Hand-over note after the customer visit, for the design office.

The customer imports gifts and hobby goods and sells them through toy and electronics chains. He wants a foldable camera quadcopter for beginners, with a plug-in obstacle sensor. He will take 100,000 a year, most of them before the winter holidays. The chains send back whatever breaks in its first weeks, so rough handling matters to him more than speed.

What he needs:

- Folded, with the sensor on, it goes into his existing carry case. The cavity is 155 × 100 × 75 mm. The insert is open round the propeller blades, so they don't count.
- Ready to fly, it weighs no more than 190 g.
- It flies 12 minutes on a charge. His battery approvals cover a single 3.7 V lithium cell and a mean draw of 20 W.
- The user changes the battery without tools and charges it outside the aircraft, from a 5 V micro-USB lead, within 4 hours.
- The motors last 200 flights.
- The camera tilts by remote control from level to straight down within 2 seconds, also while the aircraft stands on a table. No propeller shows in a picture 80° wide.
- The sensor watches all four sides. It comes off by hand, as he also sells the aircraft without it, and it can't go on the wrong way round.
- The arms fold by hand and stay put at both ends of their travel. They survive 10 N at the motor, pushed against either end.
- It survives a 12 g landing, flat on its feet.
- A user can replace a broken blade with one small screwdriver.
- It is used indoors, and outside in calm, dry weather.

We have our own moulding, painting and assembly halls. Regular suppliers cover pressings, die castings, turned parts, springs, extrusions, rubber, circuit boards, motors, cells and packaging.

The designer's answer:

## Loads from the brief

I budget 160 g. The centre of mass lies forward, as worked out below, so the front feet carry 63% of a 12 g landing: 0.16 × 9.81 × 12 × 0.63 / 2 = 5.9 N each. I use 6 N in front and 5 N behind. Each rotor may pull 1 N at full throttle. The 10 N push at a motor 88.5 mm from its hinge is 0.89 N m.

Positions below are x forward, y left and z up from the floor.

## Twelve minutes from one cell

A 1,300 mAh cell holds 4.8 Wh, of which about 85% is usable: 4.1 Wh, or 20 W for 12 minutes. I estimate 10.4 W at the four shafts in a hover. At 65% through motors and drivers that is 16 W, and video, radio, lamps and servo take about 3 W more. The rotors must therefore be large and slow.

| Choice | Taken | Alternative | Why it loses |
|---|---|---|---|
| Propeller | 125 mm | 100 mm | Shaft power rises by 125/100 to 13 W, the total to 23 W; under 11 minutes |
| Motor | Brushless, direct drive | Small brushed motor with gears | 200 flights are 40 hours; such brushes wear out in about ten |
| Folded arms | Front pair above rear pair | All at one height | The hinges on one side are 70 mm apart and the arms over 85 mm long; each must pass outside the other's hinge, so the folded arms would cross |
| Tilt servo | Inside the camera housing | Beside the camera | It needs 16 mm of width; the cheek is 10 mm wide, and the folded rear motor stands 0.7 mm outside it |
| Obstacle sensing | Four infrared emitters fired in turn, one receiver on top | A receiver on each side | Three more receivers to wire and screen |

## Two storeys of arms

The front hinges stand at x 26, y ±25, and the rear ones at x −44, y ±24.5. Open, the front rotors are 223 mm apart and the rear ones 179 mm. Front and rear shafts on one side are 147 mm apart, so the blade circles miss each other by 22 mm.

The front arms swing back 99° and the rear arms forward 125°. The rear motors sit 23.3 mm lower and fold first. Their highest screw heads, at z 27.4, pass under the front beams at z 28.6. The rear arm is cranked 9 mm so that its folded motor cup, from y 23.7 outward, clears the camera's cheek at y 23.

A leg under each motor gives a wide stance: 28.6 mm tall in front, 5.3 mm behind.

## Hinges that click and stop

Each arm ends in a drum on a hollow 5.3 mm post of the lower shell. A boss of the upper shell dips 2.5 mm into the post, and a shell screw runs up through it. Four of the six shell screws thus hold the body together where the arms pull on it. The drum has 0.2 mm of end play.

A 0.3 mm steel leaf drops a nose into a notch at each end of the fold. Its stiffness is about 13 N/mm. Halfway up the notch's 40° flank it gives 8 N × 0.84 × 6.6 mm = 44 mN m, and friction adds a little. The motor's reaction is 8 mN m at most.

The leaf doesn't end the travel; buttresses do, except for the folded rear arms, which meet the edge of the shell's slot. The open front arm's buttress bears 5 to 9 mm from the axis: 885 N mm / 7 mm = 126 N, on about 27 mm², or 4.7 MPa. The hinge post takes the difference, 126 − 10 = 116 N, sideways. A rear post is taller: if it took such a push alone, it would see a little over 40 MPa at its foot, more than ABS stands. The upper shell's boss must hold its top; I still have to calculate how much the boss takes, and thicken the post if that is too little.

At the front arm's root the section is a channel 8.5 × 7.5 mm with 1.2 mm walls. A landing bends it with 6 N × 82 mm; over 29 mm³ that is 17 MPa, against about 40 MPa for ABS.

## Rotors and their margin

Camera, lamps and sensor sit forward, and the cell already reaches the tail. I estimate the centre of mass 18 mm ahead of the rotors' middle, so each front rotor lifts 50 g and each rear one 30 g.

| Front rotor | Needs | Has |
|---|---|---|
| Torque, hover | about 4 mN m at 8,500 rpm | 5 mN m rated |
| Torque, full throttle | 7.6 mN m | 8 mN m peak |
| Current, full throttle | 3.4 A | 5 A driver |

The shaft runs in two 1.5 × 4 × 2 mm ball bearings. There is no reducer.

The blades pivot freely and spin straightens them. At 12,000 rpm a 0.5 g blade with its centre 30 mm out pulls 24 N, or 4 MPa on average across the sides of its eye. Two screws hold a bar over both blades; these are all that a user undoes.

## Camera and sensor

The servo turns the housing from inside, with its horn held in the left cheek. A 6 g camera 5 mm off balance asks for 0.3 mN m; the servo is rated for 7 mN m. On a table the tilting snout comes within 4.3 mm of the surface.

The sensor's neck has a spigot from y −4.3 to y 6.3, so it enters one way only. Two slit arms with beads click under the well. I estimate 12 N to pull it off.

## Battery cartridge

The pack is 75.5 × 28.2 × 14.5 mm, 85 mm long over its grip. It slides in from the tail, and ramps centre it before the power blades meet. A tongue on its lid latches behind the upper shell. The 0.4 A charger rides in the pack under vents: 1,300 / 400 = 3.25 hours, plus the taper at the end.

## Pieces

At 100,000 a year every plastic piece earns a mould. Walls are mostly 1.1 to 1.2 mm, with 1° of draft on most faces.

| Pieces | Material | Process and what it asks |
|---|---|---|
| Shells, belly, cheek cover, camera housing, pod faces, button, sensor halves | ABS | Injection moulded, painted; slides for the upper shell's side vents and the sensor's snap arms |
| Four arms, leg and foot covers | ABS | Injection moulded; arms open below for the core |
| Battery tray, lid and bay | ABS | Injection moulded; tray and lid welded |
| Nose grille | PC | Injection moulded |
| Hubs and bars | PA6 | Injection moulded |
| Blades, two hands | PP | Injection moulded; edges 0.3 mm |
| Detent springs | Stainless 301 | Stamped from hard strip |
| Main, sensor, battery and lamp boards | FR4 | Etched and assembled |

Bought: motors, servo, cameras, video board, cell, connectors, switch, lamps, emitters, receiver and screws.

## Wires

Three thin wires run from each motor through the hollow arm, round the drum's hub and out of its top. A loop takes up the fold, and a bead of silicone holds them just before their solder joints. The camera's flex lies in a double loop that pays out the 18 mm the tilt takes. Power leaves the pack through a 15 A plug; four motors at 3.4 A make 13.6 A, and the electronics' 3 W add 0.8 A. That is 14.4 A by estimate, so the plug's heating at full throttle must be measured; if it runs hot, it needs a larger size.

## Assembly and service

1. Build the arms with motors and covers, the camera, and the belly unit.
2. Screw the belly unit under the lower shell.
3. Set the open arms on their posts and push the springs down behind them; ramps bend the leaves.
4. Fit power plug, battery bay and main board; solder and plug the leads.
5. Lay in lamps, grille and button; close with six screws from below.
6. Fit propellers, sensor and battery.

A new arm means opening the body and unsoldering three wires. I accept that, because blades break far more often.

## Check against the brief

- **Case 155 × 100 × 75 mm:** met; 138 × 87 × 67 mm without blades.
- **190 g:** 160 g by estimate; to be weighed.
- **12 minutes at 20 W:** reached on paper with almost no margin; to be tested.
- **Battery without tools:** met; a thumb frees the latch. **Charge in 4 hours:** about 3.5 by estimate; to be tested. **Outside the aircraft:** met; the window for the micro-USB socket is in the pack's front, out of reach until the pack is out.
- **200 flights:** to be tested.
- **Tilt in 2 seconds:** 1 second at the servo's 90°/s; to be tested with the flex fitted. **Clear of the table:** met; 4.3 mm, or nearly 2 mm with the play in the front hinges taken up.
- **Picture free of blades:** met; the nearest blade circle lies 66° off the lens axis, and 40° is needed.
- **Sensor:** one way round, met; pull-off force and sensing on four sides to be tested.
- **Arms stay put; 10 N at the ends:** to be tested, once the posts' bending is known.
- **12 g landing:** to be tested. If a front hinge post alone took the bending, it would see about 39 MPa at its foot, which is all that ABS stands. The upper shell's boss and the thrust pads must share it; I still have to calculate how much they take, and thicken the post if that is too little.
- **Blade change:** met, two screws.
- **Calm, dry use:** vents and motors are open and nothing is sealed, which dry weather allows; flight outdoors and the infrared sensor in sunlight are to be tested.

Weak spots: the front motors hover at 80% of their rating. Full throttle takes 95% of their peak torque by estimate, to be confirmed on a thrust stand. With the cell sagging they give about 0.8 N each, 1.6 times their share of the weight. Play in the front hinges lets a motor rise or sink by about 2 mm. The rear arms must fold first, with the blades turned clear by hand. Their screw heads pass only 1.2 mm under the front beams, and play in the hinges can use that up, so they may brush. This stays open: the hinges must fit closer, or the front beams sit higher.

design.py (build123d, millimetres) builds the pieces and their assembly, and ends with product, the parts list, where each made piece names the folder of its shop programs. Its other words: bodies: what moves as one, the first standing still; joins: how the copies of a body hold; joints: a tree, each at 0 in the pose drawn; stops: copies that meet at the end of a range; cables: drawn only; order: each copy with the way it comes from, and how far; show: about six seconds of the product at work; bends: pressed aside as the other moves; in_place: wound, tied or threaded where it sits; limbs: a latch, tab or flap that bends as part of its piece; yearly: how many are made in a year; spec: the ratings, loads, sizes and flows of such a product; drives: what moves each axis; tools: tool points with their payload; balances: it walks, flies, swims or balances. Part 1 of 3:

FILE: design.py
"""Folding camera quadcopter with brushless motors and a plug-in obstacle head. x is forward, y to its left, z up from the floor."""
import math
from functools import cache

from build123d import *


# Mouldings
WALL = 1.2
DRAFT = 1.0
LEAN = math.tan(math.radians(DRAFT))
PLAY = 0.1
SIDES = (1, -1)

# 1.4 mm thread-forming screws and their bosses
PILOT, CLEAR, BOSS, WELL = 1.1, 1.6, 3.4, 3.2
WELL_BOSS = WELL + 2.2
SLIM_BOSS, FLANGE, PILOT_DEPTH = 3, 1.1, 4.6
SHORT, USUAL, LONG = 4, 5, 6
PEG, PEG_HOLE, LEAD_IN = 1.5, 1.6, 0.5  # locating pegs, and the chamfer on what is put together blind

# Body
HALF_WIDTH, TAIL, NOSE, CORNER = 20.8, -55, 50, 3
FLOOR_Z, BELLY_Z, CHIN_Z = 6.5, 17, 30.8  # the underside: at the tail, over the belly, under the nose
BELLY_X, CHIN_X = -9, 26
LOW_SEAM, SEAM = 21, 40
SEAM_LINE = [(-90, LOW_SEAM), (4, LOW_SEAM), (14, SEAM), (90, SEAM)]
ROOF_HALF = 14.5
# x, height of the shoulder, of the roof's edge, of the crown
ROOF = [(-58, 40.9, 46.8, 47.5), (-42, 41.5, 48, 48.9), (-25, 41.8, 48.2, 49.3), (-8, 41.4, 47.1, 48.3), (8, 40.8, 45.4, 46.3), (23, 40.6, 44.5, 45), (38, 40.6, 44.4, 44.9), (54, 40.6, 44.4, 44.9)]
NOTCH_X, NOTCH_LENGTH, NOTCH_Y, NOTCH_Z = (-48.6, -42.8, -37), 4.4, 15.6, 42.4
VENT_X, VENT_WIDTH, VENT_Z = (-19, -13.6, -8.2, -2.8), 2.2, (25.5, 31.6)
WING = [(11.5, 19), (25, 28.8, 14), (47, 30.4), (47, 0)]
WING_EAVE, WING_TOP = 42.4, 44
LUG = [(-51.6, 17), (-50.6, 31.5, 6.5), (-37, 31.5, 7), (-18, 18)]
LUG_EAVE, LUG_TOP = 25, 31
POD_Y, POD_X = 22, 62
POD = [(34, 3.4), (41.5, 8.1), (49, 9.4), (55, 9.1), (POD_X - 1, 8.3)]  # x, radius: tail, flank, crease, flank, mouth
POD_RING, POD_BLEND = (51, 0.7, 0.22), 4  # the line round each pod: x, width, depth; the cove between pod and back
FACE_R, FACE_FLANGE_R, FACE_SEAT = 6.2, 6.9, (59.4, 60.6)
GRILLE_HALF, GRILLE_Z, GRILLE_SLOTS, GRILLE_PITCH = 12, 33.4, 8, 2.8
BUTTON_X, BUTTON, BUTTON_TOP, BUTTON_STOP, BUTTON_TRAVEL = -8, (8.4, 7), 49.1, 45.8, 0.25
BUTTON_FREE = 0.4  # between flange and shell, so that no tolerance holds the switch down
NOSE_SCREW, CHIN_SCREW, CHIN_HOLE = (46, 26), (29.8, 9), (29.8, 4, 8)
BAY_SCREW_X, BAY_PEG_X, BELLY_SCREW_X, SIDE_SCREW_Y = (-23.5, 6), 10.4, -4.4, 17.5

# Arms: hinge, length, crank, heading of the left arm, fold, bottom and top of the drum, heel, heading of the rib to it, run of the underside's slope, underside of the cup, top of the beam at its root and its tip
FRONT = dict(hinge=(26, 25), length=88.5, crank=5.5, hand=-1, heading=81, fold=99, drum=(32.3, 39.8), heel=7, rib=52, step=(8.5, 12), cup=28.6, root=39.8, top=40.9)
REAR = dict(hinge=(-44, 24.5), length=85.5, crank=9, hand=1, heading=125, fold=-125, drum=(8.2, 20.8), heel=12, rib=60, step=(14, 75), cup=5.3, root=18.3, top=17.8)
BEAM_HALF, STEP_EASE, DRUM_R, CUP_R, CUP_HEIGHT, CUP_SEAT = 4.25, 1.2, 6.7, 9.8, 9.5, 5.5
POST, HUB_R, DOWEL = 5.3, 3.95, 2.5  # the upper shell's boss dips into the post as a dowel
STOP_CORE, STOP_REACH = (TAIL + 2.15, 19.3), (5, 9)  # the open stop bears on the root's flank between these levers, where the rib backs it
# Detent: a leaf whose nose drops into a notch of the drum at each end of the fold; it holds about 50 mN m
LEAF_SEATS, LEAF_OVERHANG, LEAF_WIDTH, LEAF_THICK, LEAF_CORNER = (-7, 14.5), 1.2, 5, 0.3, 0.4
RAMP, NOSE_BEND, NOSE_FLANK, LIFT, PRELOAD, NOTCH_DEPTH = 40, 1.2, 0.35, 0.45, 0.4, 0.55
LEAF_RAMP = (0.7, 1.6)  # the slopes at the top of its seats and of the drum, which bend it as it is pushed down: run and height
NOSE_HEIGHT = (2 * NOSE_BEND + LEAF_THICK) * (1 - math.cos(math.radians(RAMP))) + NOSE_FLANK * math.sin(math.radians(RAMP))
LEAF_ENDS = (LEAF_SEATS[0] - LEAF_OVERHANG, LEAF_SEATS[1] + LEAF_OVERHANG)
COVER, COVER_SEAT, LEG_WELL = 1.1, 2.6, 3.5
LEG = dict(top=(3.8, 7.4, 7.8), tip=(2.2, 3.5, 6.3), hollow=24.5)  # offset from the shaft, length, width
FOOT = dict(top=(5.4, 4.4, 8.4), tip=(5.3, 3.7, 7), hollow=4.1)
GUARD_WINDOW = (3.2, 1.3)

# 1503 outrunner; heights from the underside of its base
BELL_D, BELL_Z, SHAFT, MOTOR_PCD, MOTOR_BASE = 18, (4.5, 10.8), 1.5, 10, 2
MOTOR_HOLES = (0, 120, 240)
BELL_VENT = (4.4, 5)  # two cooling holes: diameter, distance from the shaft
BEARING_Z = (-0.6, 6)  # 1.5 x 4 x 2 ball bearings

# Propellers
PIVOT, HUB_POST, EYE_D, EYE, SPIGOT, BAR, BAR_SEAT, END_PLAY = 5.5, 1.4, 6.4, 2, 3.3, 1.8, 0.9, 0.15
HUB_DISC, BAR_WEB = 0.8, 1.1
# x from the pivot, leading edge y and z, trailing edge y and z, thickness
BLADE = [(2.2, 2, 1, -2, 1, 1.9), (6, 2.7, 1.6, -3.2, 0.5, 1.6), (12, 4.6, 2.8, -7, -0.6, 1.25), (20, 5.6, 2.6, -9, -2.1, 1.15), (32, 5, 1.3, -8.2, -2.2, 1.05), (44, 3.4, -0.2, -6.4, -2.2, 0.95), (53, 1.2, -1.2, -4.9, -2.1, 0.9), (57, -1.6, -1.7, -3.9, -1.9, 0.8)]
AEROFOIL = [(0, 0), (0.1, 0.75), (0.33, 1), (0.66, 0.9), (0.88, 0.6), (1, 0)]  # share of the chord, share of the thickness above that of the edges
BLADE_EDGE, BLADE_LAG, BLADE_LEAD = 0.3, 132.9, 140.9  # a blade swings back to the hub's other post, and forward to the bar
# arm, side, sense of rotation, heading of the hub, swing of each blade as it has come to rest
ROTORS = {"front left": (FRONT, 1, -1, -25, (-3, -12)), "front right": (FRONT, -1, 1, -81, (8, 100)), "rear left": (REAR, 1, 1, 135, (0, 0)), "rear right": (REAR, -1, -1, 65, (-57, 102))}

# Camera and its cheeks
TILT_X, TILT_Z, TILT_RANGE = 55, 18, 90
BARREL_R, CAMERA_HALF, CAMERA_WALL = 11.6, 12.6, 1.1
SNOUT = [(0, 12.4, 11.6, 4), (4.5, 12.1, 11.1, 5), (8.5, 11.2, 9.8, 5.4), (11, 9.8, 8.2, 4.6)]  # x from the axis, half width, half height, corner
LENS_Y, LENS_D, WINDOW, WINDOW_DEPTH = -2.4, 4.6, (10.2, 11.6), 2.2
TRUNNION, SERVO, SERVO_Y = 4.8, (13, 6.2, 16), 10.4
HORN, HORN_GRIP = (10, 3, 1.4), 8.6  # the servo's horn: length, width, thickness; two ribs pinch it this far from the axis
CAMERA_SCREWS, MODULE, FLEX_WIDTH = ((4.6, 6.7), (-4.6, -6.7)), 8, 6  # the upper screw stands clear of the flex
CHEEK_X, CHEEK_Y, CHEEK_Z, CHEEK_SEAM, CHEEK_ROUND = (32.5, 64), (13, 23), (9.2, 27.2), 20.5, 6
BRIDGE_X, DIMPLE, CHEEK_FLARE = 42.2, 3.6, 4.5
CHEEK_SCREW = (36.5, 17.5)
VIDEO, VIDEO_AT, VIDEO_SCREW_Y, FLOW_X = (26, 26, 1), (12, 11.8), 10.5, 10
BELLY_VENT_X, BELLY_VENT = (-2.6, 1, 19, 22.6, 26.2), (1.6, 14)

# Obstacle head
HEAD_Z = 55.5
HEAD = [(0, 8.8, 5.3, 4.9), (9, 12.5, 6.9, 5.7), (17.6, 15.2, 8.1, 6.4), (27, 14.7, 7.5, 6.3), (39, 12.9, 6.2, 6)]  # x, half width, height of the two lobes on top, half height in the middle
HEAD_X, HEAD_WALL, HEAD_EDGE, EYE_X, EYE_HOLE, DOME_X, DOME_TOP = (0.6, 38.5), 1.1, 0.7, HEAD[2][0], 4.7, 16.8, 67
NECK_X, NECK_HALF = (12, 21.4), 7.6
# The neck stands on a seat in the back. Its spigot lies to one side, so that it goes in one way only, and ends at NECK_TIP, below the plug's pins
NECK_SEAT, SPIGOT_Y, WELL_Z, NECK_TIP = 44, (-4.4, 6.4), 41.3, 39.4
BEAD, BEAD_Z, SNAP_HALF, SNAP_SLIT, SNAP_ROOT = 0.45, 40.7, 2.2, 1, 45.2  # two arms, slit from the spigot, click under the well; about 12 N pull the head off
LED_D, LED_LENGTH, LED_FLANGE, LEAD, LEAD_PITCH, LEAD_BACK = 5, 8.6, 5.8, 0.7, 2.54, 1.5  # T-1 3/4 package
RECEIVER_PITCH, RECEIVER_LEAD = 1.9, 0.5
HEAD_BOARD, HEAD_BOARD_Z, HEAD_SCREW, HEAD_PEG = (7.6, 31, 8.8, 0.8), 51.5, (26, 5.8), (9.6, 4.6)
PLUG_AT, PLUG_PITCH, PIN, SOCKET_HEIGHT, PIN_DEPTH = (sum(NECK_X) / 2, 2.6), 2, 0.5, 4.3, 2.7  # 2 x 2 header of 2 mm pitch

# Battery, its bay and the boards
PACK_X, PACK_HALF, PACK_Z, PACK_SEAM = (-57.5, 18), 14.1, (19, 33.5), 25.2
GRIP_END, GRIP_HALF, GRIP_LIP = -67, 7.4, 2.5  # the grip on the pack's tail; its last rib runs on underneath as a lip
GRIP_RIBS = ((GRIP_END + 0.7, 1.4), (-63.4, 0.6), (-60.6, 0.6))  # x, height
PACK_VENT_X, PACK_VENT_Y, PACK_VENT = 6.5, (3.4, 5.8, 8.2, 10.6), (8, 1.2)  # over and under the charger; its lamps shine through them
CELL, CELL_X, CELL_PLAY = (55, 25, 11), -56, 1.5  # the room at its tabs
LATCH_ROOT, LATCH_HALF, LATCH_Z, BARB, LATCH_STROKE = -43, 7, (33.7, 35.4), 1, 3.1  # about 4 N on its pad free the pack
LATCH_FREE = 0.5  # between the barb and the tail's leaning wall, so that the latch clicks in before the pack meets its plug
PACK_BOARD, PACK_BOARD_Z = (1.6, 16.6, 12.4, 1), 21
POWER_Y, USB_Y, POWER_SOCKET, BLADE_PITCH = -6.4, 6, (6, 9, 3.1), 4.4
BAY_X, BAY_HALF, BAY_TOP, BAY_WALL = (-50, 19.6), 15.7, 35, 1.1
GUIDE_X = (-2, 4, 15)  # ramps in the bay centre the pack before it meets its plug: where they start, are full and end
MAIN_BOARD, MAIN_BOARD_Z, MAIN_SCREW_X, MAIN_SCREW_Y = (-48, 24, 15, 1), 37.6, (-45, 14), 12
MAIN_PEG, SWITCH_POST = (PLUG_AT[0], -2.6), (BUTTON_X + 1.2, 0)
MAIN_TOP = MAIN_BOARD_Z + MAIN_BOARD[3]
SWITCH, PLUNGER, BUTTON_GRIP, BAROMETER_AT = (4.5, 3, 7), 2.5, 3, (-25, -8.6)  # the switch's side, the height of its case and of its plunger
DRIVER_X, PHASE_PITCH, PHASE_Y = (3, -35.5), 3.7, 12.8  # front and rear bridges; the solder holes of their motor wires
SOCKET_X, SUPPLY_HOLES, ANTENNA_AT = (-9, -18), ((20.9, -8.2), (20.9, -12.2)), (-46, -4.6)
SOCKET_PITCH = 1  # JST SH
CLAMP, CLAMP_RISE, CLAMP_X, CLAMP_Z = (2.8, 4.2, 3.2), 2, 10.7, 31  # the motor wires' strain relief: on the board in front, on the bay behind
LAMP_BOARD, LAMP_WIRE_Y = (9, 10, 0.8), -3.7
TAB_X, TAB_Y = 3.8, (-8.6, -4.2, 0)  # the cell's minus, plus and thermistor leads


def outline(points, inset=0.0):
    """A face on XY through corners (x, y) or (x, y, radius), moved in by inset."""
    area = sum(a[0] * b[1] - b[0] * a[1] for a, b in zip(points, points[1:] + points[:1]))
    points = points if area > 0 else points[::-1]
    spots, ends, edges = [Vector(*p[:2]) for p in points], [], []
    for k, p in enumerate(points):
        u, v = (spots[k] - spots[k - 1]).normalized(), (spots[(k + 1) % len(spots)] - spots[k]).normalized()
        turn = math.atan2(u.cross(v).Z, u.dot(v))
        inward = Vector(-u.Y - v.Y, u.X + v.X).normalized()
        corner = spots[k] + inward * (inset / math.cos(turn / 2))
        r = max(p[2] - math.copysign(1, turn) * inset, 0.3) if len(p) > 2 else 0
        run = r * math.tan(abs(turn) / 2)
        ends.append((corner - u * run, corner + inward * math.copysign(r / math.cos(turn / 2) - r, turn), corner + v * run, r))
    for (a, m, b, r), after in zip(ends, ends[1:] + ends[:1]):
        edges += ([Edge.make_three_point_arc(a, m, b)] if r else []) + [Edge.make_line(b, after[0])]
    return Face(Wire(edges))


def both(half):
    """The whole outline from its left half."""
    return half + [(p[0], -p[1], *p[2:]) for p in half[::-1] if p[1]]


def oblong(x0, x1, y0, y1, r=0):
    return [(x, y, r) if r else (x, y) for x, y in ((x0, y0), (x1, y0), (x1, y1), (x0, y1))]


def block(points, z0, z1, inset=0.0, draft=DRAFT, edge=0.0):
    """A drafted prism that has its outline at z0 and narrows toward z1 (or widens, if draft is negative), where edge rounds it."""
    solid = Solid.extrude(Pos(0, 0, z0) * outline(points, inset), (0, 0, z1 - z0))
    way = (0, 0, math.copysign(1, z1 - z0))
    if draft:
        solid = solid.draft([f for f in solid.faces() if abs(f.normal_at().Z) < 0.5], Plane((0, 0, z0), z_dir=way), draft)
    return solid.fillet(edge, solid.faces().sort_by(Axis((0, 0, 0), way))[-1].edges()) if edge else solid


def across(points, y0=-60, y1=60, inset=0.0):
    """An outline in x and z, drawn out along y."""
    return Solid.extrude(Plane.XZ.offset(-y0) * outline(points, inset), (0, y1 - y0, 0))


def brick(x0, x1, y0, y1, z0, z1):
    return Solid.make_box(abs(x1 - x0), abs(y1 - y0), abs(z1 - z0), Plane((min(x0, x1), min(y0, y1), min(z0, z1))))


def peg(x, y, d, z0, z1, draft=DRAFT):
    """A drafted round that is d across at z1 and widens toward z0: a boss on its tip, or a hole on its floor."""
    plane, h = Plane((x, y, z0), z_dir=(0, 0, math.copysign(1, z1 - z0))), abs(z1 - z0)
    return Solid.make_cone(d / 2 + h * math.tan(math.radians(draft)), d / 2, h, plane) if draft else Solid.make_cylinder(d / 2, h, plane)


def rod(d, a, b):
    return Solid.make_cylinder(d / 2, (Vector(b) - Vector(a)).length, Plane(a, z_dir=Vector(b) - Vector(a)))


def turned(path):
    """A solid of revolution about x through (x, radius) points; a point in a list of its own is the middle of an arc."""
    spots = [(path[0][0], 0)] * bool(path[0][1]) + path + [(path[-1][0], 0)] * bool(path[-1][1])
    edges = [Edge.make_line(spots[-1], spots[0])]
    for k in range(len(spots) - 1):
        if isinstance(spots[k + 1], list):
            edges.append(Edge.make_three_point_arc(spots[k], spots[k + 1][0], spots[k + 2]))
        elif not isinstance(spots[k], list):
            edges.append(Edge.make_line(spots[k], spots[k + 1]))
    return Solid.revolve(Face(Wire(edges)), 360, Axis.X)


def pair(*shapes):
    """The left-hand shapes and their mirror images."""
    return [*shapes, *(s.mirror(Plane.XZ) for s in shapes)]


def united(first, *rest):
    for shape in rest:
        first = first + shape
    return first


def below(line, drop=0.0):
    """All that lies under a line in x and z."""
    return across([(x, z - drop) for x, z in line] + [(line[-1][0], -40), (line[0][0], -40)], -150, 150)


def hinge_place(arm, side=1, folded=0):
    return Pos(arm["hinge"][0], side * arm["hinge"][1]) * Rot(0, 0, side * (arm["heading"] + folded * arm["fold"]))


def motor_place(arm, side):
    return hinge_place(arm, side) * Pos(arm["length"], side * arm["hand"] * arm["crank"], arm["cup"] + CUP_SEAT)


# Shells

def body_plan(grow=0.0):
    return both([(TAIL - grow, HALF_WIDTH - CORNER + grow, 2), (TAIL + CORNER - grow, HALF_WIDTH + grow, 2), (NOSE + grow, HALF_WIDTH + grow)])


def roof(t):
    """The crowned back between its two bevels."""
    sections = []
    for x, shoulder, edge, crown in ROOF:
        slope = (edge - shoulder) / (HALF_WIDTH - 0.4 - ROOF_HALF)
        sink, y = t * math.hypot(1, slope), ROOF_HALF - t * 0.35
        eave = edge - sink + slope * (ROOF_HALF - y)
        rim = [(x, y, eave), (x, 24, eave - slope * (24 - y)), (x, 24, 10), (x, -24, 10), (x, -24, eave - slope * (24 - y)), (x, -y, eave)]
        sections.append(Wire([*Wire.make_polygon(rim, close=False).edges(), Edge.make_three_point_arc(rim[-1], (x, 0, crown - t), rim[0])]))
    return Solid.make_loft(sections)


def pod(t):
    """The left lamp pod; inside, it ends in the groove for the pod's face."""
    tail, flank, crease, front, mouth = [(x, r - t) for x, r in POD]
    path = [(tail[0] + t, tail[1]), [flank], crease]
    if not t:
        x, width, depth = POD_RING
        path += [(x - width / 2, crease[1] - 0.03), (x, crease[1] - 0.04 - depth), (x + width / 2, crease[1] - 0.05), [front], mouth, (POD_X - 0.3, 7.6), (POD_X, FACE_R + 0.2), (POD_X + 0.2, 0)]
    elif t < WALL:
        path += [[front], mouth, (POD_X, FACE_R + 0.2), (POD_X + 0.2, 0)]
    else:
        back, lip = FACE_SEAT
        path += [(back - 1.3, 7.4), (back - 1.2, 5.9), (back - 0.05, 5.9), (back, FACE_FLANGE_R + PLAY), (lip, FACE_FLANGE_R + PLAY), (lip + 0.05, FACE_R + 0.2), (POD_X + 1, FACE_R + 0.2)]
    return Pos(0, POD_Y, SEAM) * Rot(-60, 0, 0) * turned(path)


@cache
def pod_blend():
    """The cove round the nose, where the left pod grows out of it; the rest of this shape lies just under the skin."""
    sink = POD_RING[2] + 0.05
    tail, flank, crease, front, mouth = [(x, r - sink) for x, r in POD]
    nose = across([(30, CHIN_Z + 0.6), (NOSE - 0.5, CHIN_Z + 0.6, 2.4), (NOSE - 0.5, 44.2, 4.2), (30, 44.2)], 5, POD_Y)
    shape = nose + Pos(0, POD_Y, SEAM) * Rot(-60, 0, 0) * turned([tail, [flank], crease, [front], mouth])
    joint = [e for e in shape.edges().filter_by(GeomType.BSPLINE) if e.center().Y < POD_Y - 1]
    return shape.fillet(POD_BLEND, joint) & brick(36, 58, 6, POD_Y - 1.5, 0, 60)


def lug_cover(t):
    """The hood over the left rear hinge: upright to its eave, then sloping to the body's side."""
    ridge = [(-51.3, 16), (-51.1, 19.9, 1.6), (-36, 19.9, 10), (-22, 16.5)]
    low, eave = Pos(0, 0, LOW_SEAM - 2) * outline(LUG, t - 2 * LEAN), Pos(0, 0, LUG_EAVE - t / 2) * outline(LUG, t + 4 * LEAN)
    top = Pos(0, 0, LUG_TOP + 0.6 - t * 1.1) * outline([(x + t * (1 if k < 2 else -1), y - t * 0.7, *r) for k, (x, y, *r) in enumerate(ridge)])
    return Solid.make_loft([f.outer_wire() for f in (low, eave, top)], ruled=True)


@cache
def upper_skin(t=0.0):
    """The upper shell's outer shape, or what lies t inside it."""
    side = [(TAIL - 1, 0), (NOSE + 0.2, 0), (NOSE + 0.2, SEAM - 1), (NOSE + 0.1, 43.7, 4), (20, 49), (0, 53), (-40, 53), (TAIL + 2, 48.4), (TAIL - 1, 41)]
    hull = block(body_plan(2 * LEAN), LOW_SEAM - 2, 55, t) & roof(t) & across(side, inset=t)
    levels = ((SEAM - 2, t), (WING_EAVE - t * 0.6, t + 4 * LEAN), (WING_EAVE + 0.9 - t * 0.9, t * 0.7 + 1), (WING_TOP - t, t * 0.2 + 4.6))
    wings = Solid.make_loft([(Pos(0, 0, z) * outline(both(WING), inset)).outer_wire() for z, inset in levels], ruled=True) - brick(0, 60, -15.5, 15.5, 30, 50)
    notches = [block(oblong(x - NOTCH_LENGTH / 2, x + NOTCH_LENGTH / 2, NOTCH_Y, 26), NOTCH_Z, 52, draft=-2) for x in NOTCH_X]
    if t:
        notches = [block(oblong(TAIL - 2, NOTCH_X[-1] + NOTCH_LENGTH / 2 + t, NOTCH_Y - t, 26), NOTCH_Z - t, 52, draft=-2)]
    return united(hull - pair(*notches), wings, *pair(pod(t), lug_cover(t)), *([] if t else pair(pod_blend())))


@cache
def lower_skin(t=0.0):
    """The lower shell's outer shape, or what lies t inside it."""
    rise = (SEAM + 2 - LOW_SEAM) * LEAN
    tub = block(body_plan(rise), SEAM + 2, FLOOR_Z + t, t, edge=1.8 - t)
    steps = [(-80, -5), (BELLY_X - 0.4, -5), (BELLY_X, BELLY_Z), (CHIN_X - 0.25, BELLY_Z), (CHIN_X, CHIN_Z), (NOSE + 0.5, CHIN_Z, 2.4), (NOSE + 0.8, 60), (-80, 60)]
    wings = block(both(WING), SEAM + 2, CHIN_Z + t, t - 4 * LEAN, edge=1.6 - t) - brick(0, 60, -17, 17, 20, 50)
    ear = block(LUG, LOW_SEAM + 2, FLOOR_Z + t, t - 2 * LEAN, edge=1.6 - t)
    return united(tub & across(steps, inset=t), wings, *pair(pod(t), ear), *([] if t else pair(pod_blend())))


def root_outline(arm):
    """The drum's tangents to the heel of an arm whose beam lies toward +y."""
    heel, points = arm["heel"], []
    for y, way in ((arm["crank"] - BEAM_HALF, -1), (arm["crank"] + BEAM_HALF, 1)):
        x = heel if way > 0 else heel + 4
        turn = math.atan2(y, x) + way * math.acos((DRUM_R - 0.3) / math.hypot(x, y))
        points.append([((DRUM_R - 0.3) * math.cos(turn), (DRUM_R - 0.3) * math.sin(turn)), (x, y)])
    return [*points[0], (heel + 4, points[1][1][1] - 2), *points[1][::-1]]


def in_body(arm, points, folded):
    """Points of an arm whose beam lies toward +y, where they lie on the left arm, open or folded."""
    return [tuple((hinge_place(arm, 1, folded) * Pos(x, arm["hand"] * y)).position)[:2] for x, y in points]


def flank(arm, *points):
    """Points (along, off) the flank of the left arm's root that leads as it opens; along is the lever about the hinge."""
    start, end = (Vector(*p) for p in root_outline(arm)[:-3:-1])
    u = (end - start).normalized()
    return in_body(arm, [tuple(start + u * a + Vector(-u.Y, u.X) * b)[:2] for a, b in points], 0)


def arm_slot(arm, z0, z1):
    """The opening that the left arm swings in; its edge stops the folded arm."""
    (hx, hy), (start, end) = arm["hinge"], root_outline(arm)[:2]
    edge = in_body(arm, [(end[0] + 8, end[1] - 0.04), (end[0], end[1] - 0.04), (start[0], start[1] - 0.04)], 1)
    rest = [(hx + 13.4, hy - 3), (hx + 13.4, 40)] if arm is FRONT else [*flank(arm, (2, 0.03), (14, 0.03)), (hx - 16, 40)]
    return block([*edge, *rest, (edge[0][0], 40)], z0, z1, draft=-0.6)


def leaf_place(arm):
    """The left detent spring's face, behind its nose."""
    (x, y), (low, high) = arm["hinge"], arm["drum"]
    z = high - 0.7 - LEAF_WIDTH / 2
    return x, y - DRUM_R + (z - low) * LEAN + LIFT + PRELOAD - NOSE_HEIGHT, z


def leaf_seats(arm, floor):
    """Two posts behind the ends of the left detent spring, each with a ramp at its top, a ledge under the spring and a stop beside it."""
    (x, y, z), (run, height) = leaf_place(arm), LEAF_RAMP
    back, top, seats = y - LEAF_THICK, z + LEAF_WIDTH / 2, []
    for s, seat, tip in zip((-1, 1), LEAF_SEATS, LEAF_ENDS):
        end = x + tip + s * PLAY
        post = block(oblong(*sorted((x + seat, end + 1.1 * s)), back - 1.4, y + 1.6), top, floor, draft=-0.6)
        pocket = oblong(*sorted((x, end)), back, y + 3)
        ramp = Solid.make_loft([(Pos(0, 0, h) * outline(oblong(*sorted((x, end + s * wide)), back - deep, y + 3))).outer_wire() for h, wide, deep in ((top - height, -0.05, 0), (top + 0.1, 0.35, run + 0.05))])
        seats.append(post - block(pocket, z - LEAF_WIDTH / 2, z + 5, draft=-0.6) - ramp)
    return seats


def front_stop():
    """The buttress that the open front left arm meets; it runs forward to the nose screw's boss"""
    (near, far), (x, y) = STOP_REACH, NOSE_SCREW
    face = flank(FRONT, (near, 0.03), (far, 0.03), (far, 2.6))
    return block([*face, (x - 2, y + 1.3), (x - 2, y - 1.3), *flank(FRONT, (near, 2.2))], CHIN_Z + 0.7, SEAM - 1, draft=0.5)


def rear_stop():
    """The tail's left corner, carried out to the flank of the open rear arm"""
    hx, hy = REAR["hinge"]
    corner = block(oblong(TAIL, hx, PACK_HALF, hy), LOW_SEAM, FLOOR_Z, edge=1.8)
    face, inside, back, end = hx - 6.4, HALF_WIDTH - WALL - 0.2, TAIL + 2, leaf_place(REAR)[1] - 2
    return corner - block([(TAIL - 1, 0), (0, 0), (0, 30), (face, 30), (face, inside), (back, inside), (back, end), (TAIL - 1, end)], FLOOR_Z + WALL, LOW_SEAM + 1, draft=-0.5)


def stop_core(grow=0.0):
    """The hole that cores the rear stop out from below, up to the spring's ledge"""
    return peg(*STOP_CORE, 1.6 + 2 * grow, FLOOR_Z - 1, leaf_place(REAR)[2] - LEAF_WIDTH / 2 - WALL + grow, 0.6)


def fold_stop(arm, floor, top):
    """A buttress behind the edge of the slot, which the left arm's root meets when it is folded."""
    start, end = (Vector(*p) for p in root_outline(arm)[:2])
    u = (end - start).normalized()
    corners = [start + u * a + Vector(u.Y, -u.X) * b for a, b in ((1.8, 0.2), (9, 0.2), (9, 2.4), (1.8, 2.4))]
    return block(in_body(arm, [(c.X, c.Y) for c in corners], 1), top, floor, draft=-0.6)


def shell_screws():
    """Where the left shell screws stand: x, y, and the height at which the shells' bosses meet."""
    return [(*arm["hinge"], arm["drum"][1] - DOWEL) for arm in (FRONT, REAR)] + [(*NOSE_SCREW, SEAM - 0.1)]


def neck(z0, z1, inset=0.0, sides=(-NECK_HALF, NECK_HALF)):
    """The head's neck, which narrows downward."""
    return block(oblong(*NECK_X, *sides, 1.2), z1, z0, inset + (50 - z1) * LEAN)


def spigot(z0, z1, inset=0.0):
    return neck(z0, z1, inset, SPIGOT_Y)


def bevel(points, z0, z1, inset, more):
    """The sloping band from an outline at z0, moved in by inset, to the same outline at z1."""
    return Solid.make_loft([(Pos(0, 0, z) * outline(points, t)).outer_wire() for z, t in ((z0, inset), (z1, inset + more))])


def head_well():
    """The seat for the neck and the hole for its spigot, each with a lead-in"""
    inset = lambda z: (50 - z) * LEAN - PLAY
    rim = bevel(oblong(*NECK_X, -NECK_HALF, NECK_HALF, 1.2), NECK_SEAT + 0.4, 47, inset(NECK_SEAT) + 0.05, -1.3)
    mouth = bevel(oblong(NECK_X[0] + 0.2, NECK_X[1] - 0.2, *SPIGOT_Y, 1.2), NECK_SEAT - 0.9, NECK_SEAT + 0.1, inset(NECK_SEAT) + 0.05, -LEAD_IN) & neck(NECK_SEAT - 1, 45, -PLAY + 0.03)
    return [neck(NECK_SEAT, 49, -PLAY), spigot(WELL_Z - 1, 49, -PLAY), rim, mouth]


def button_oval(grow, z0, z1, draft=DRAFT):
    a, b = BUTTON[0] / 2 + grow, BUTTON[1] / 2 + grow
    return block(oblong(BUTTON_X - a, BUTTON_X + a, -b, b, b - 0.2), z0, z1, draft=draft)


def vents(reach=23):
    return [brick(x - VENT_WIDTH / 2, x + VENT_WIDTH / 2, 19, reach, *VENT_Z) for x in VENT_X]


def upper_opening():
    """The upper part of the battery's way in, and the notch for its latch."""
    return united(*(block(oblong(TAIL - 2, TAIL + 3, -half - 0.5, half + 0.5), low, high) for half, low, high in ((PACK_HALF, LOW_SEAM - 1, PACK_Z[1] + 0.3), (LATCH_HALF, PACK_Z[1], LATCH_Z[1] + 0.2))))


def lower_openings():
    """Slots for the arms, the sill of the battery's way in, the notch for the grille."""
    return [*pair(arm_slot(FRONT, CHIN_Z + WALL, 45), arm_slot(REAR, FLOOR_Z + WALL, 25)),
            block(oblong(TAIL - 2, TAIL + 3, -PACK_HALF - 0.4, PACK_HALF + 0.4), PACK_Z[0] - 0.2, 25, draft=-DRAFT),
            block(oblong(NOSE - 3, NOSE + 3, -GRILLE_HALF - PLAY, GRILLE_HALF + PLAY), GRILLE_Z - PLAY, 45, draft=-DRAFT)]


@cache
def make_upper_shell():
    with BuildPart() as shell:
        add(upper_skin())
        add(upper_skin(WALL), mode=Mode.SUBTRACT)
        add(below(SEAM_LINE), mode=Mode.SUBTRACT)
        # Screw bosses, ribs that keep the arms down, and ribs over the detent springs
        inside = [peg(x, y, SLIM_BOSS, z + 14, z, 0.5) for x, y, z in shell_screws()]
        for arm in (FRONT, REAR):
            (x, y), z, r = arm["hinge"], arm["drum"][1] + PLAY, HUB_R - 0.1
            inside += [block(rib, z, z + 12, draft=-0.5) for rib in (oblong(x - r, x + r, y - 0.55, y + 0.55), oblong(x - 0.55, x + 0.55, y - r, y + DRUM_R - 0.3))]
            x, y, z = leaf_place(arm)
            inside += [block(oblong(x + at - 0.55, x + at + 0.55, y - 1, y + (1 if arm is FRONT else 2)), z + LEAF_WIDTH / 2 + 0.15, 52, draft=-0.5) for at in LEAF_SEATS if arm is FRONT or at > 0]
        x, y, z = leaf_place(REAR)
        inside.append(block(oblong(TAIL, x - 6, y - 0.8, y + 0.4), LOW_SEAM, 44, draft=-0.5) + brick(x - 7.2, x - 6, y - 0.8, y + 0.4, z + LEAF_WIDTH / 2 + 0.15, LOW_SEAM))
        collars = [button_oval(1.3, BUTTON_STOP, 52, -DRAFT), neck(NECK_SEAT - 1.2, 49, -PLAY - 1.1), spigot(WELL_Z, NECK_SEAT, -PLAY - 1.1)]
        room = upper_skin(WALL / 2) + brick(TAIL, 0, -40, 40, 0, LOW_SEAM - 1) + brick(0, NOSE, -40, 40, 0, SEAM - 1)
        for feature in pair(*inside) + collars:
            add(feature & room)
        add(pair(*(peg(x, y, PILOT, z, z + PILOT_DEPTH, 0.5) for x, y, z in shell_screws())), mode=Mode.SUBTRACT)
        # Openings: button, head, vents, battery
        add([button_oval(0.25, BUTTON_STOP - 1, 52, -DRAFT), button_oval(0.7, BUTTON_STOP - 0.05, BUTTON_STOP + LEAD_IN, 45), *pair(*vents()), upper_opening()], mode=Mode.SUBTRACT)
        for opening in head_well():
            add(opening, mode=Mode.SUBTRACT)
    return shell.part


def lower_wells():
    """The lower shell's left screw wells: x, y, the underside, the seat of the screw's head."""
    return [(x, y, low, z - FLANGE) for (x, y, z), low in zip(shell_screws(), (CHIN_Z - 1, FLOOR_Z - 1, CHIN_Z - 1))]


@cache
def make_lower_shell():
    with BuildPart() as shell:
        add(lower_skin())
        add(lower_skin(WALL), mode=Mode.SUBTRACT)
        add(below(SEAM_LINE), mode=Mode.INTERSECT)
        add(pair(rear_stop()))
        add(lower_openings(), mode=Mode.SUBTRACT)
        # Hinge posts on their thrust pads, and stops
        inside = []
        for arm, floor in ((FRONT, CHIN_Z + 0.7), (REAR, FLOOR_Z + 0.7)):
            (x, y), (low, high) = arm["hinge"], arm["drum"]
            post = peg(x, y, POST, floor, high, 0.6)
            post = post.chamfer(0.3, None, post.edges().sort_by(Axis.Z)[-1:]) - peg(x, y, SLIM_BOSS + 0.12, high + 1, high - DOWEL, 0.5)
            inside += [post, peg(x, y, 2 * HUB_R, floor, low - PLAY, 0), brick(x - 4.4, x + 4.4, y - 5, y - 1, floor, low - PLAY)]
        # Spring seats, bosses for the nose, the battery bay and the belly, rails under the battery, ribs behind the grille
        clipped = [front_stop(), fold_stop(FRONT, CHIN_Z, SEAM - 1), *leaf_seats(FRONT, BELLY_Z), *leaf_seats(REAR, FLOOR_Z), peg(*NOSE_SCREW, WELL_BOSS, CHIN_Z - 2, SEAM - 0.1)]
        clipped += [block([(x - 1.7, SIDE_SCREW_Y - 1.7, 1.6), (x + 1.7, SIDE_SCREW_Y - 1.7, 1.6), (x + 1.7, y), (x - 1.7, y)], LOW_SEAM, FLOOR_Z, draft=-0.5)
                    for x, y in ((BAY_SCREW_X[0], SIDE_SCREW_Y + 1.8), (BAY_SCREW_X[1], 22), (BELLY_SCREW_X, 22))]
        clipped.append(block(oblong(BAY_PEG_X - 0.9, BAY_PEG_X + 0.9, SIDE_SCREW_Y - 1, 22), LOW_SEAM, FLOOR_Z, draft=-0.5))
        inside.append(peg(BAY_PEG_X, SIDE_SCREW_Y, PEG - 0.1, LOW_SEAM - 0.5, LOW_SEAM + 1.6, 2))
        clipped += [block(oblong(TAIL, PACK_X[1] - 1, 8.4, 9.5), PACK_Z[0] - PLAY, FLOOR_Z, draft=-0.5), block(oblong(NOSE - 5.5, NOSE - 2.2, 7.4, 8.5), CHIN_Z + 4, CHIN_Z, draft=0)]
        add(pair(*inside))
        plug_rib = block(oblong(BAY_X[1] + 1.7, CHIN_X, POWER_Y - 0.6, POWER_Y + 0.6), PACK_BOARD_Z + 1.6, BELLY_Z, draft=-0.5)  # takes the battery's push
        for feature in [*pair(*clipped), plug_rib]:
            add(feature & lower_skin(WALL / 2))
        # Lips that line the upper shell up
        lip = HALF_WIDTH - WALL - 0.15
        add(pair(brick(-18, -11, lip - 1.1, lip, LOW_SEAM - 1, LOW_SEAM + 1.5), block(oblong(-18, -11, lip - 1.1, lip + 0.5), LOW_SEAM, FLOOR_Z, draft=-0.5) & lower_skin(WALL / 2)))
        holes = [h for x, y, low, seat in lower_wells() for h in (peg(x, y, WELL, low, seat, 0.6), peg(x, y, CLEAR, seat, seat + 2, 0))]
        holes += [peg(x, SIDE_SCREW_Y, PILOT, LOW_SEAM, LOW_SEAM - depth, 0.5) for x, depth in zip(BAY_SCREW_X, (6, PILOT_DEPTH))]
        holes += [peg(BELLY_SCREW_X, SIDE_SCREW_Y, PILOT, LOW_SEAM + 1, BELLY_Z - 1, 0.5), peg(*CHIN_SCREW, CLEAR, CHIN_Z - 1, CHIN_Z + 2, 0)]
        holes.append(brick(FACE_SEAT[0] - 1.5, FACE_SEAT[0] + 0.2, POD_Y - 0.7, POD_Y + 0.7, SEAM - FACE_FLANGE_R, SEAM))
        add(pair(*holes, stop_core()) + [cable_hole(CHIN_Z - 1, CHIN_Z + 2)], mode=Mode.SUBTRACT)
    return shell.part


def cable_hole(z0, z1):
    x, length, width = CHIN_HOLE
    return block(oblong(x - length / 2, x + length / 2, -width / 2, width / 2, 1), z0, z1, draft=0)


@cache
def make_pod_face():
    """A dished bezel with a ring of dots round the lamp; its axis is x."""
    back, lip = FACE_SEAT
    with BuildPart() as face:
        add(turned([(back - 3, 3.5), (back + 0.05, 3.55), (back + 0.05, FACE_FLANGE_R), (lip - 0.05, FACE_FLANGE_R), (lip - 0.05, FACE_R), (POD_X - 0.1, FACE_R - 0.05), (POD_X - 0.1, 5.3), (POD_X - 1.2, 4.2), (POD_X - 1.2, 0)]))
        add(brick(back - 1.1, back + 0.1, -0.6, 0.6, 0.3 - FACE_FLANGE_R, -3))  # key
        add(rod(LED_D + 2 * PLAY, (back - 4, 0, 0), (POD_X, 0, 0)), mode=Mode.SUBTRACT)
        add([Rot(45 * k + 22.5, 0, 0) * rod(1, (POD_X - 1.7, 3.5, 0), (POD_X, 3.5, 0)) for k in range(8)], mode=Mode.SUBTRACT)
    return face.part


@cache
def make_grille():
    """The dark strip between the pods, drawn flat: z points forward, x to the left, y up."""
    low, high = GRILLE_Z - SEAM, -0.05
    with BuildPart() as grille:
        add(brick(-GRILLE_HALF - 0.9, GRILLE_HALF + 0.9, low - 0.9, high, -0.9, 0))
        add(brick(-GRILLE_HALF, GRILLE_HALF, low, high, 0, WALL + 0.15))
        with BuildSketch(Plane.XY.offset(-1)):
            with Locations((0, low / 2 + 0.2)), GridLocations(GRILLE_PITCH, 0, GRILLE_SLOTS, 1):
                Polygon((-1.1, -2.2), (0.4, -2.2), (1.1, 2.2), (-0.4, 2.2), align=None)
        extrude(amount=3, mode=Mode.SUBTRACT)
    return grille.part


@cache
def make_button():
    flange = BUTTON_STOP - BUTTON_FREE
    with BuildPart() as button:
        add(button_oval(0, flange, BUTTON_TOP))
        fillet(button.edges().group_by(Axis.Z)[-1], 0.5)
        add(button_oval(1, flange - FLANGE, flange, 0))
        add(button_oval(-1.1, flange - FLANGE - 0.1, BUTTON_TOP - 1.1), mode=Mode.SUBTRACT)
        # Crossed ribs with a socket that stands on the switch's plunger
        seat = MAIN_TOP + SWITCH[2]
        for a, b in ((BUTTON[0] / 2 - 0.6, 0.5), (0.5, BUTTON[1] / 2 - 0.6)):
            add(block(oblong(BUTTON_X - a, BUTTON_X + a, -b, b), seat - BUTTON_GRIP, BUTTON_TOP - 1, draft=-0.5))
        add([peg(BUTTON_X, 0, PLUNGER + 0.04, seat - BUTTON_GRIP, seat, 0.6), peg(BUTTON_X, 0, PLUNGER, seat - BUTTON_GRIP - 0.1, seat - BUTTON_GRIP + 0.7, 30)], mode=Mode.SUBTRACT)
    return button.part


# Arms

def arm_line(arm):
    """The arm's underside, in x and z; a flatter slope eases the corner of the front arm's step."""
    x, z = arm["step"][0], arm["drum"][0]
    corner = [(x - STEP_EASE, z), (x + STEP_EASE, underside(arm, x + STEP_EASE))] if arm is FRONT else [(x, z)]
    return [(-40, z), *corner, (arm["step"][1], arm["cup"]), (140, arm["cup"])]


def underside(arm, x):
    (x0, x1), z0, z1 = arm["step"], arm["drum"][0], arm["cup"]
    return z0 + (z1 - z0) * min(max((x - x0) / (x1 - x0), 0), 1)


def cover_screws(arm):
    return [(x, arm["crank"], underside(arm, x)) for x in (arm["heel"] + 17, arm["length"] - 19)]


def motor_screws(arm):
    return [(arm["length"] + MOTOR_PCD / 2 * math.cos(math.radians(a)), arm["crank"] + MOTOR_PCD / 2 * math.sin(math.radians(a))) for a in MOTOR_HOLES]


def detent_notch():
    """The vee on +x in which the spring's nose lies LIFT below the drum's rim"""
    slope = math.tan(math.radians(RAMP))
    apex = DRUM_R - LIFT - (NOSE_BEND + LEAF_THICK) * (math.hypot(1, slope) - 1)
    return [(x, s * (x - apex) / slope) for x, s in ((DRUM_R - NOTCH_DEPTH, 1), (9, 1), (9, -1), (DRUM_R - NOTCH_DEPTH, -1))]


def notch_headings(arm):
    """Where the drum's notches lie: for the open arm, and for the folded one."""
    return [arm["hand"] * (-90 - arm["heading"] - turn) % 360 for turn in (0, arm["fold"])]


def arm_skin(arm, t=0.0):
    """An arm whose beam lies toward +y, or what lies t inside it."""
    length, y, cup, (low, high) = arm["length"], arm["crank"], arm["cup"], arm["drum"]
    base, sections = min(low, cup) - 1, []
    for x, top in ((arm["heel"] + t, arm["root"] - 0.05), (length - 6, arm["top"] + (arm["top"] - arm["root"]) * 0.05)):
        shape = [(y - BEAM_HALF - LEAN * (low - base), base - 2), (y + BEAM_HALF + LEAN * (low - base), base - 2), (y + BEAM_HALF - LEAN * (top - low + 2), top, 2.2), (y - BEAM_HALF + LEAN * (top - low + 2), top, 2.2)]
        sections.append((Plane.YZ.offset(x) * outline(shape, t)).outer_wire())
    beam = Solid.make_loft(sections, ruled=True) & block(oblong(arm["heel"] + t, 140, -40, 40), base, 45)
    drum = peg(0, 0, 2 * (DRUM_R - t - (high - t - low) * LEAN), base, high - t)
    for heading in notch_headings(arm):
        drum -= Rot(0, 0, heading) * block(detent_notch(), base, 45, (low - base) * LEAN - t * 0.85, -DRAFT)
    plan = root_outline(arm)
    tongue = block([(-1, 0), *plan[:2], (arm["heel"] + 6, y) if t else plan[2], *plan[3:]], base, arm["root"] - t - 0.1, t - (low - base) * LEAN)
    pot = peg(length, y, 2 * (CUP_R - t - CUP_HEIGHT * LEAN), base, cup + CUP_HEIGHT - t)
    pockets = [peg(length, y, 2 * (CUP_R - WALL - 0.2 + t), 50, cup + CUP_SEAT - t), peg(length, y, BELL_D + 1.4 + 2 * t, 50, cup + CUP_HEIGHT - t)]
    return united(beam, drum, tongue, pot) - pockets


def wire_exit(arm):
    """Where the wires leave the top of the drum: it faces the body's middle at half the fold."""
    return Rot(0, 0, arm["hand"] * (-90 - arm["heading"] - arm["fold"] / 2))


def wire_slot(arm, z0, z1, grow=0.0):
    ring = peg(0, 0, 2 * (DRUM_R - WALL - 0.25 + grow), z0, z1, 0) - peg(0, 0, 2 * (HUB_R - grow), z0, z1, 0)
    return ring & wire_exit(arm) * brick(0, 8, -2 - grow, 2 + grow, z0, z1)


def arm_part(arm):
    length, y, cup, (low, high) = arm["length"], arm["crank"], arm["cup"], arm["drum"]
    with BuildPart() as part:
        add(arm_skin(arm))
        add(arm_skin(arm, WALL), mode=Mode.SUBTRACT)
        add(below(arm_line(arm)), mode=Mode.SUBTRACT)
        # Hub, and bosses for the cover
        add(peg(0, 0, 2 * HUB_R - 0.1, high - 0.6, low, 0.55))
        # Three ribs tie the hub to the drum's wall and to the heel, on the side that the wires leave free
        notch = notch_headings(arm)[0]
        for heading in (arm["rib"], (arm["rib"] + notch) / 2, notch):
            add(Rot(0, 0, heading) * block(oblong(HUB_R - 0.5, 14, -0.55, 0.55), low + 0.2, high, draft=-0.5) & arm_skin(arm, WALL / 2))
        add([peg(x, y, SLIM_BOSS, z + 12.5, z + COVER_SEAT) & arm_skin(arm, WALL / 2) for x, y, z in cover_screws(arm)])
        add([peg(0, 0, POST + 0.22, low - 1, high + 0.1, 0.6), wire_slot(arm, high - 2, high + 1)], mode=Mode.SUBTRACT)
        # Lead-ins: the bore's mouth, and the top of the notch for the detent spring
        add(peg(0, 0, POST + 0.2, low - 0.1, low + 0.7, 35), mode=Mode.SUBTRACT)
        add(Rot(0, 0, notch) * bevel(detent_notch(), high - LEAF_RAMP[1] + 0.6, high + 0.1, 0.1 - (high - low) * LEAN, -LEAF_RAMP[0]), mode=Mode.SUBTRACT)
        add([peg(x, y, PILOT, z + COVER_SEAT, z + COVER_SEAT + PILOT_DEPTH, 0.5) for x, y, z in cover_screws(arm)], mode=Mode.SUBTRACT)
        # Motor seat: pilot, three screws, a window for the wires
        with BuildSketch(Plane.XY.offset(cup + CUP_SEAT - 2)):
            with Locations((length, y)):
                Circle(2.7)
            with Locations(*motor_screws(arm)):
                Circle(0.9)
            with Locations((length - 6.6, y)):
                RectangleRounded(2.4, 3.6, 0.6)
        extrude(amount=3, mode=Mode.SUBTRACT)
    return part.part


@cache
def make_front_right_arm():
    return arm_part(FRONT)


@cache
def make_front_left_arm():
    with BuildPart() as arm:
        add(make_front_right_arm())
        mirror(about=Plane.XZ, mode=Mode.REPLACE)
    return arm.part


@cache
def make_rear_left_arm():
    return arm_part(REAR)


@cache
def make_rear_right_arm():
    with BuildPart() as arm:
        add(make_rear_left_arm())
        mirror(about=Plane.XZ, mode=Mode.REPLACE)
    return arm.part


def leg_shape(arm, leg, t=0.0):
    """The tapering leg under the motor, or what lies t inside it."""
    top, z = arm["cup"] + 2 * bool(t), (arm["cup"] - leg["hollow"] - (COVER - t)) * bool(t)
    wires = []
    for h in (top + 0.3, z):
        x, a, b = (u + (v - u) * h / arm["cup"] for u, v in zip(leg["tip"], leg["top"]))
        wires.append((Pos(arm["length"] + x, 0, h) * outline(oblong(-a / 2, a / 2, -b / 2, b / 2, 1.5), t)).outer_wire())
    return Solid.make_loft(wires, ruled=True)


def guard_window(arm, leg, grow=0.0):
    x = arm["length"] + leg["top"][0]
    return brick(x, x + leg["top"][1] / 2 + 0.3, -GUARD_WINDOW[0] / 2 - grow, GUARD_WINDOW[0] / 2 + grow, arm["cup"] - GUARD_WINDOW[1] - grow, arm["cup"] + 3)


def leg_screws(arm):
    """The two motor screws that also pass through the cover: x, y and the seat of the head."""
    return [(x, y - arm["crank"], arm["cup"] + CUP_SEAT - WALL - FLANGE) for x, y in motor_screws(arm)[1:]]


def cover_part(arm, leg):
    """The strip that closes an arm from below, with its leg; it lies on y = 0 and serves both sides."""
    length, start = arm["length"], arm["step"][0] + 5
    with BuildPart() as cover:
        with BuildSketch():
            with Locations((start, 0)):
                Rectangle(length - start, 2 * (BEAM_HALF - WALL - 0.15), align=(Align.MIN, Align.CENTER))
            with Locations((length, 0)):
                Circle(CUP_R - WALL - 0.15)
        extrude(amount=40)
        add(below(arm_line(arm), -COVER), mode=Mode.INTERSECT)
        add(below(arm_line(arm)), mode=Mode.SUBTRACT)
        add(leg_shape(arm, leg))
        add([peg(x, 0, WELL_BOSS - 0.1, z + 0.6, z + COVER_SEAT, 0) for x, _, z in cover_screws(arm)])
        add([leg_shape(arm, leg, COVER), guard_window(arm, leg)], mode=Mode.SUBTRACT)
        add([h for x, _, z in cover_screws(arm) for h in (peg(x, 0, WELL, z - 1, z + COVER_SEAT - FLANGE, 0), peg(x, 0, CLEAR, z, z + 4, 0))], mode=Mode.SUBTRACT)
        # The leg's side walls go on up as ribs to the motor's seat, where two motor screws clamp them
        rib, foot = leg["top"][2] / 2 - 0.95, arm["cup"] + 0.6
        for x, y, seat in leg_screws(arm):
            add([peg(x, y, LEG_WELL + 2.2, foot, seat + FLANGE, 0.6), block(oblong(x, length + 7, math.copysign(rib, y), math.copysign(rib + 1.15, y)), seat + FLANGE, foot, draft=-0.5)])
            add([peg(x, y, LEG_WELL, foot - 1, seat, 0.6), peg(x, y, 1.8, seat, seat + 2, 0)], mode=Mode.SUBTRACT)
    return cover.part

@cache
def make_leg_cover():
    return cover_part(FRONT, LEG)


@cache
def make_foot_cover():
    return cover_part(REAR, FOOT)


@cache
def make_detent_spring():
    (start, end), t, r, a = LEAF_ENDS, LEAF_THICK, NOSE_BEND, math.radians(RAMP)
    peak = NOSE_HEIGHT + (r + t) * (1 / math.cos(a) - 1)
    front, back = peak / math.tan(a), peak / math.tan(a) - t * math.tan(a / 2)
    with BuildPart() as leaf:
        with BuildSketch(Plane.XY.offset(-peak)):
            with Locations(((start + end) / 2, 0)):
                RectangleRounded(end - start, LEAF_WIDTH, LEAF_CORNER)
        extrude(amount=peak + 1)
        add(across([(start - 1, 0), (-front, 0, r), (0, -peak, r + t), (front, 0, r), (end + 1, 0), (end + 1, t), (back, t, r + t), (0, t / math.cos(a) - peak, r), (-back, t, r + t), (start - 1, t)]), mode=Mode.INTERSECT)
    return leaf.part


# Propellers

@cache
def make_hub():
    with BuildPart() as hub:
        with BuildSketch():
            Circle(BELL_D / 2 - 0.8)
            with GridLocations(0, 2 * BELL_VENT[1], 1, 2):
                Circle(BELL_VENT[0] / 2, mode=Mode.SUBTRACT)
        extrude(amount=HUB_DISC)
        add(block(oblong(-PIVOT, PIVOT, -1.8, 1.8), 0, HUB_POST - 0.1, draft=0))
        with BuildSketch():
            with GridLocations(2 * PIVOT, 0, 2, 1):
                Circle(EYE_D / 2)
        extrude(amount=HUB_POST)
        with BuildSketch(Plane.XY.offset(HUB_POST)):
            with GridLocations(2 * PIVOT, 0, 2, 1):
                Circle(SPIGOT / 2)
        extrude(amount=EYE + END_PLAY)
        add([peg(x, 0, d, -1, 6, 0) for x, d in ((-PIVOT, 1.7), (0, SHAFT + 0.05), (PIVOT, 1.7))], mode=Mode.SUBTRACT)
    return hub.part


@cache
def make_hub_bar():
    with BuildPart() as bar:
        with BuildSketch():
            Rectangle(2 * PIVOT, 3)
        extrude(amount=BAR_WEB)
        with BuildSketch():
            with GridLocations(2 * PIVOT, 0, 2, 1):
                Circle(EYE_D / 2)
        extrude(amount=BAR)
        add([peg(s * PIVOT, 0, d, BAR, floor, 0) for s in SIDES for d, floor in ((3.4, BAR_SEAT), (1.7, -1))], mode=Mode.SUBTRACT)
    return bar.part


def camber(lead, lead_z, trail, trail_z, share=0.5):
    """The point of a section's camber line at that share of the chord: y and z."""
    return lead + (trail - lead) * share, lead_z + (trail_z - lead_z) * share + 0.2 * share * (1 - share) * max(lead - trail - 5, 0)


def blade_section(x, lead, lead_z, trail, trail_z, thick):
    """A cambered aerofoil with a round nose and a thin tail; next to the eye it is a blunt shank."""
    edge, shares = thick * 0.7 if x < EYE_D / 2 else max(BLADE_EDGE, thick - 1), [share for share, _ in AEROFOIL]
    top, bottom = (Edge.make_spline([Vector(x, *camber(lead, lead_z, trail, trail_z, share)) + (0, 0, s * (edge + (thick - edge) * full) / 2) for share, full in AEROFOIL], parameters=shares) for s in SIDES)
    return Wire([top, Edge.make_line(top @ 1, bottom @ 1), bottom, Edge.make_line(bottom @ 0, top @ 0)])


@cache
def make_anticlockwise_blade():
    with BuildPart() as blade:
        loft([Face(blade_section(*row)) for row in BLADE])
        with BuildSketch():
            Circle(EYE_D / 2)
        extrude(amount=EYE)
        add(peg(0, 0, SPIGOT + 0.2, -1, 3, 0), mode=Mode.SUBTRACT)
    return blade.part


@cache
def make_clockwise_blade():
    with BuildPart() as blade:
        add(make_anticlockwise_blade())
        mirror(about=Plane.XZ, mode=Mode.REPLACE)
    return blade.part


# Camera and cheeks

def cheek(up, t):
    """The left cheek's lower (up = -1) or upper (1) half, rounded at its nose and along its outer edge."""
    z, r = (CHEEK_Z[1], 7) if up > 0 else (CHEEK_Z[0], 10)
    past = CHEEK_SEAM - 3 * up
    side = [(CHEEK_X[0] - 0.1, past), (CHEEK_X[1] + 0.1, past), (CHEEK_X[1] - 0.3, z, r), (CHEEK_X[0] + 0.3, z)]
    solid = across(side, 8, CHEEK_Y[1] - t, t)
    rim = [e for e in solid.faces().sort_by(Axis.Y)[-1].edges() if e.center().X > CHEEK_X[0] + 3 and abs(e.center().Z - past) > t + 0.1]
    flare = [(CHEEK_X[0] - 1, 0), (80, 0), (80, 30), (CHEEK_X[0] + 4 * CHEEK_FLARE, 30), (CHEEK_X[0] - 1, HALF_WIDTH - 1)]
    return (solid.fillet(CHEEK_ROUND - t, rim) & block(flare, 0, 40, t, 0)).rotate(Axis((0, CHEEK_Y[1], CHEEK_SEAM), (1, 0, 0)), up * DRAFT)


def fork_gap(up, t):
    return block(oblong(BRIDGE_X - t, 80, -CHEEK_Y[0] - t, CHEEK_Y[0] + t, 1 + t), CHEEK_SEAM - 4 * up, CHEEK_SEAM + 16 * up, 4 * LEAN, -DRAFT)


BELLY_LINE = [(-40, BELLY_Z), (CHIN_X + 0.1, BELLY_Z), (CHIN_X + 0.15, CHEEK_SEAM), (100, CHEEK_SEAM)]


@cache
def belly_skin(t=0.0):
    tub = block(oblong(BELLY_X + 0.1, BRIDGE_X - 1.5, -HALF_WIDTH, HALF_WIDTH), CHEEK_SEAM + 1.5, FLOOR_Z + 0.3 + t, t, edge=1.8 - t)
    bridge = block(oblong(CHEEK_X[0], BRIDGE_X + 4, -CHEEK_Y[0] - 3, CHEEK_Y[0] + 3), CHEEK_SEAM + 1.4, CHEEK_Z[0] + 0.5 + t, t)
    return united(tub, bridge, *pair(cheek(-1, t))) - fork_gap(-1, t)


@cache
def cheek_cover_skin(t=0.0):
    bridge = block(oblong(CHIN_X + 2, BRIDGE_X + 4, -CHEEK_Y[0] - 4, CHEEK_Y[0] + 4), CHEEK_SEAM - 1.4, CHEEK_Z[1] - 0.6 - t, t)
    saddle = block(oblong(CHIN_X + 0.15, CHIN_X + 7.6, -HALF_WIDTH, HALF_WIDTH), CHEEK_SEAM - 1.5, CHIN_Z - t, t)
    return united(bridge, saddle, *pair(cheek(1, t))) - fork_gap(1, t)


def belly_wells():
    """The belly's left screw wells: x, y and the top of the boss."""
    return [(BELLY_SCREW_X, SIDE_SCREW_Y, BELLY_Z), (*CHEEK_SCREW, CHEEK_SEAM)]


def saddles():
    """A round saddle for the camera's trunnion and a square one for the servo's output"""
    r, key = TRUNNION / 2 + PLAY, TRUNNION / 2 + 0.02
    return [rod(2 * r, (TILT_X, -15, TILT_Z), (TILT_X, -12, TILT_Z)) + brick(TILT_X - r, TILT_X + r, -15, -12, TILT_Z, CHEEK_SEAM + 2), brick(TILT_X - key, TILT_X + key, 12, 15, TILT_Z - key, CHEEK_SEAM + 2)]


HORN_Y = CHEEK_Y[0] + WALL + 0.2


def horn_rib(up):
    """The rib under (up = -1) or over (1) the servo's horn, drawn a little into it: the cheeks' screws pinch the horn between the two"""
    x, tip = TILT_X - HORN_GRIP, TILT_Z + up * (HORN[1] / 2 - 0.02)
    return block(oblong(x - 0.55, x + 0.55, CHEEK_Y[0] + 0.3, HORN_Y + HORN[2] + 1), tip, tip + 12 * up, draft=-0.5)


def flex_notch():
    return brick(BRIDGE_X - 2, BRIDGE_X + 1, LENS_Y - 3.6, LENS_Y + 3.6, CHEEK_SEAM - 1, CHEEK_SEAM + 2.6)


@cache
def make_belly():
    floor = FLOOR_Z + 0.3 + WALL
    with BuildPart() as belly:
        add(belly_skin())
        add(belly_skin(WALL), mode=Mode.SUBTRACT)
        add(below(BELLY_LINE), mode=Mode.INTERSECT)
        # Screw wells, bosses for the video board and a nest for the flow camera
        for feature in pair(*(peg(x, y, WELL_BOSS, FLOOR_Z, z) for x, y, z in belly_wells())):
            add(feature & belly_skin(WALL / 2))
        add(pair(peg(VIDEO_AT[0], VIDEO_SCREW_Y, BOSS, floor - 0.3, VIDEO_AT[1])))
        add(brick(FLOW_X - 5.3, FLOW_X + 5.3, -5.3, 5.3, floor - 0.3, floor + 1.5) - brick(FLOW_X - 4.1, FLOW_X + 4.1, -4.1, 4.1, floor - 1, floor + 2))
        holes = [h for x, y, z in belly_wells() for h in (peg(x, y, WELL, FLOOR_Z - 1, z - FLANGE, 0.6), peg(x, y, CLEAR, z - 2, z + 1, 0))]
        add(pair(*holes, peg(VIDEO_AT[0], VIDEO_SCREW_Y, PILOT, VIDEO_AT[1], floor - 0.1, 0.5)) + [peg(FLOW_X, 0, 5.2, FLOOR_Z - 1, floor + 1, 0)], mode=Mode.SUBTRACT)
        add(saddles(), mode=Mode.SUBTRACT)
        # Vents under the video board
        with BuildSketch(Plane.XY.offset(FLOOR_Z)):
            with Locations(*((x, 0) for x in BELLY_VENT_X)):
                SlotOverall(BELLY_VENT[1], BELLY_VENT[0], rotation=90)
        extrude(amount=2, mode=Mode.SUBTRACT)
        # A rib that keeps the servo's output in its saddle, and one under its horn
        add(block(oblong(TILT_X - 2, TILT_X + 2, HORN_Y + HORN[2] + 0.1, HORN_Y + HORN[2] + 1.2), CHEEK_SEAM - 0.5, FLOOR_Z, draft=-0.5) & belly_skin(WALL / 2))
        add(horn_rib(-1) & belly_skin(WALL / 2))
    return belly.part
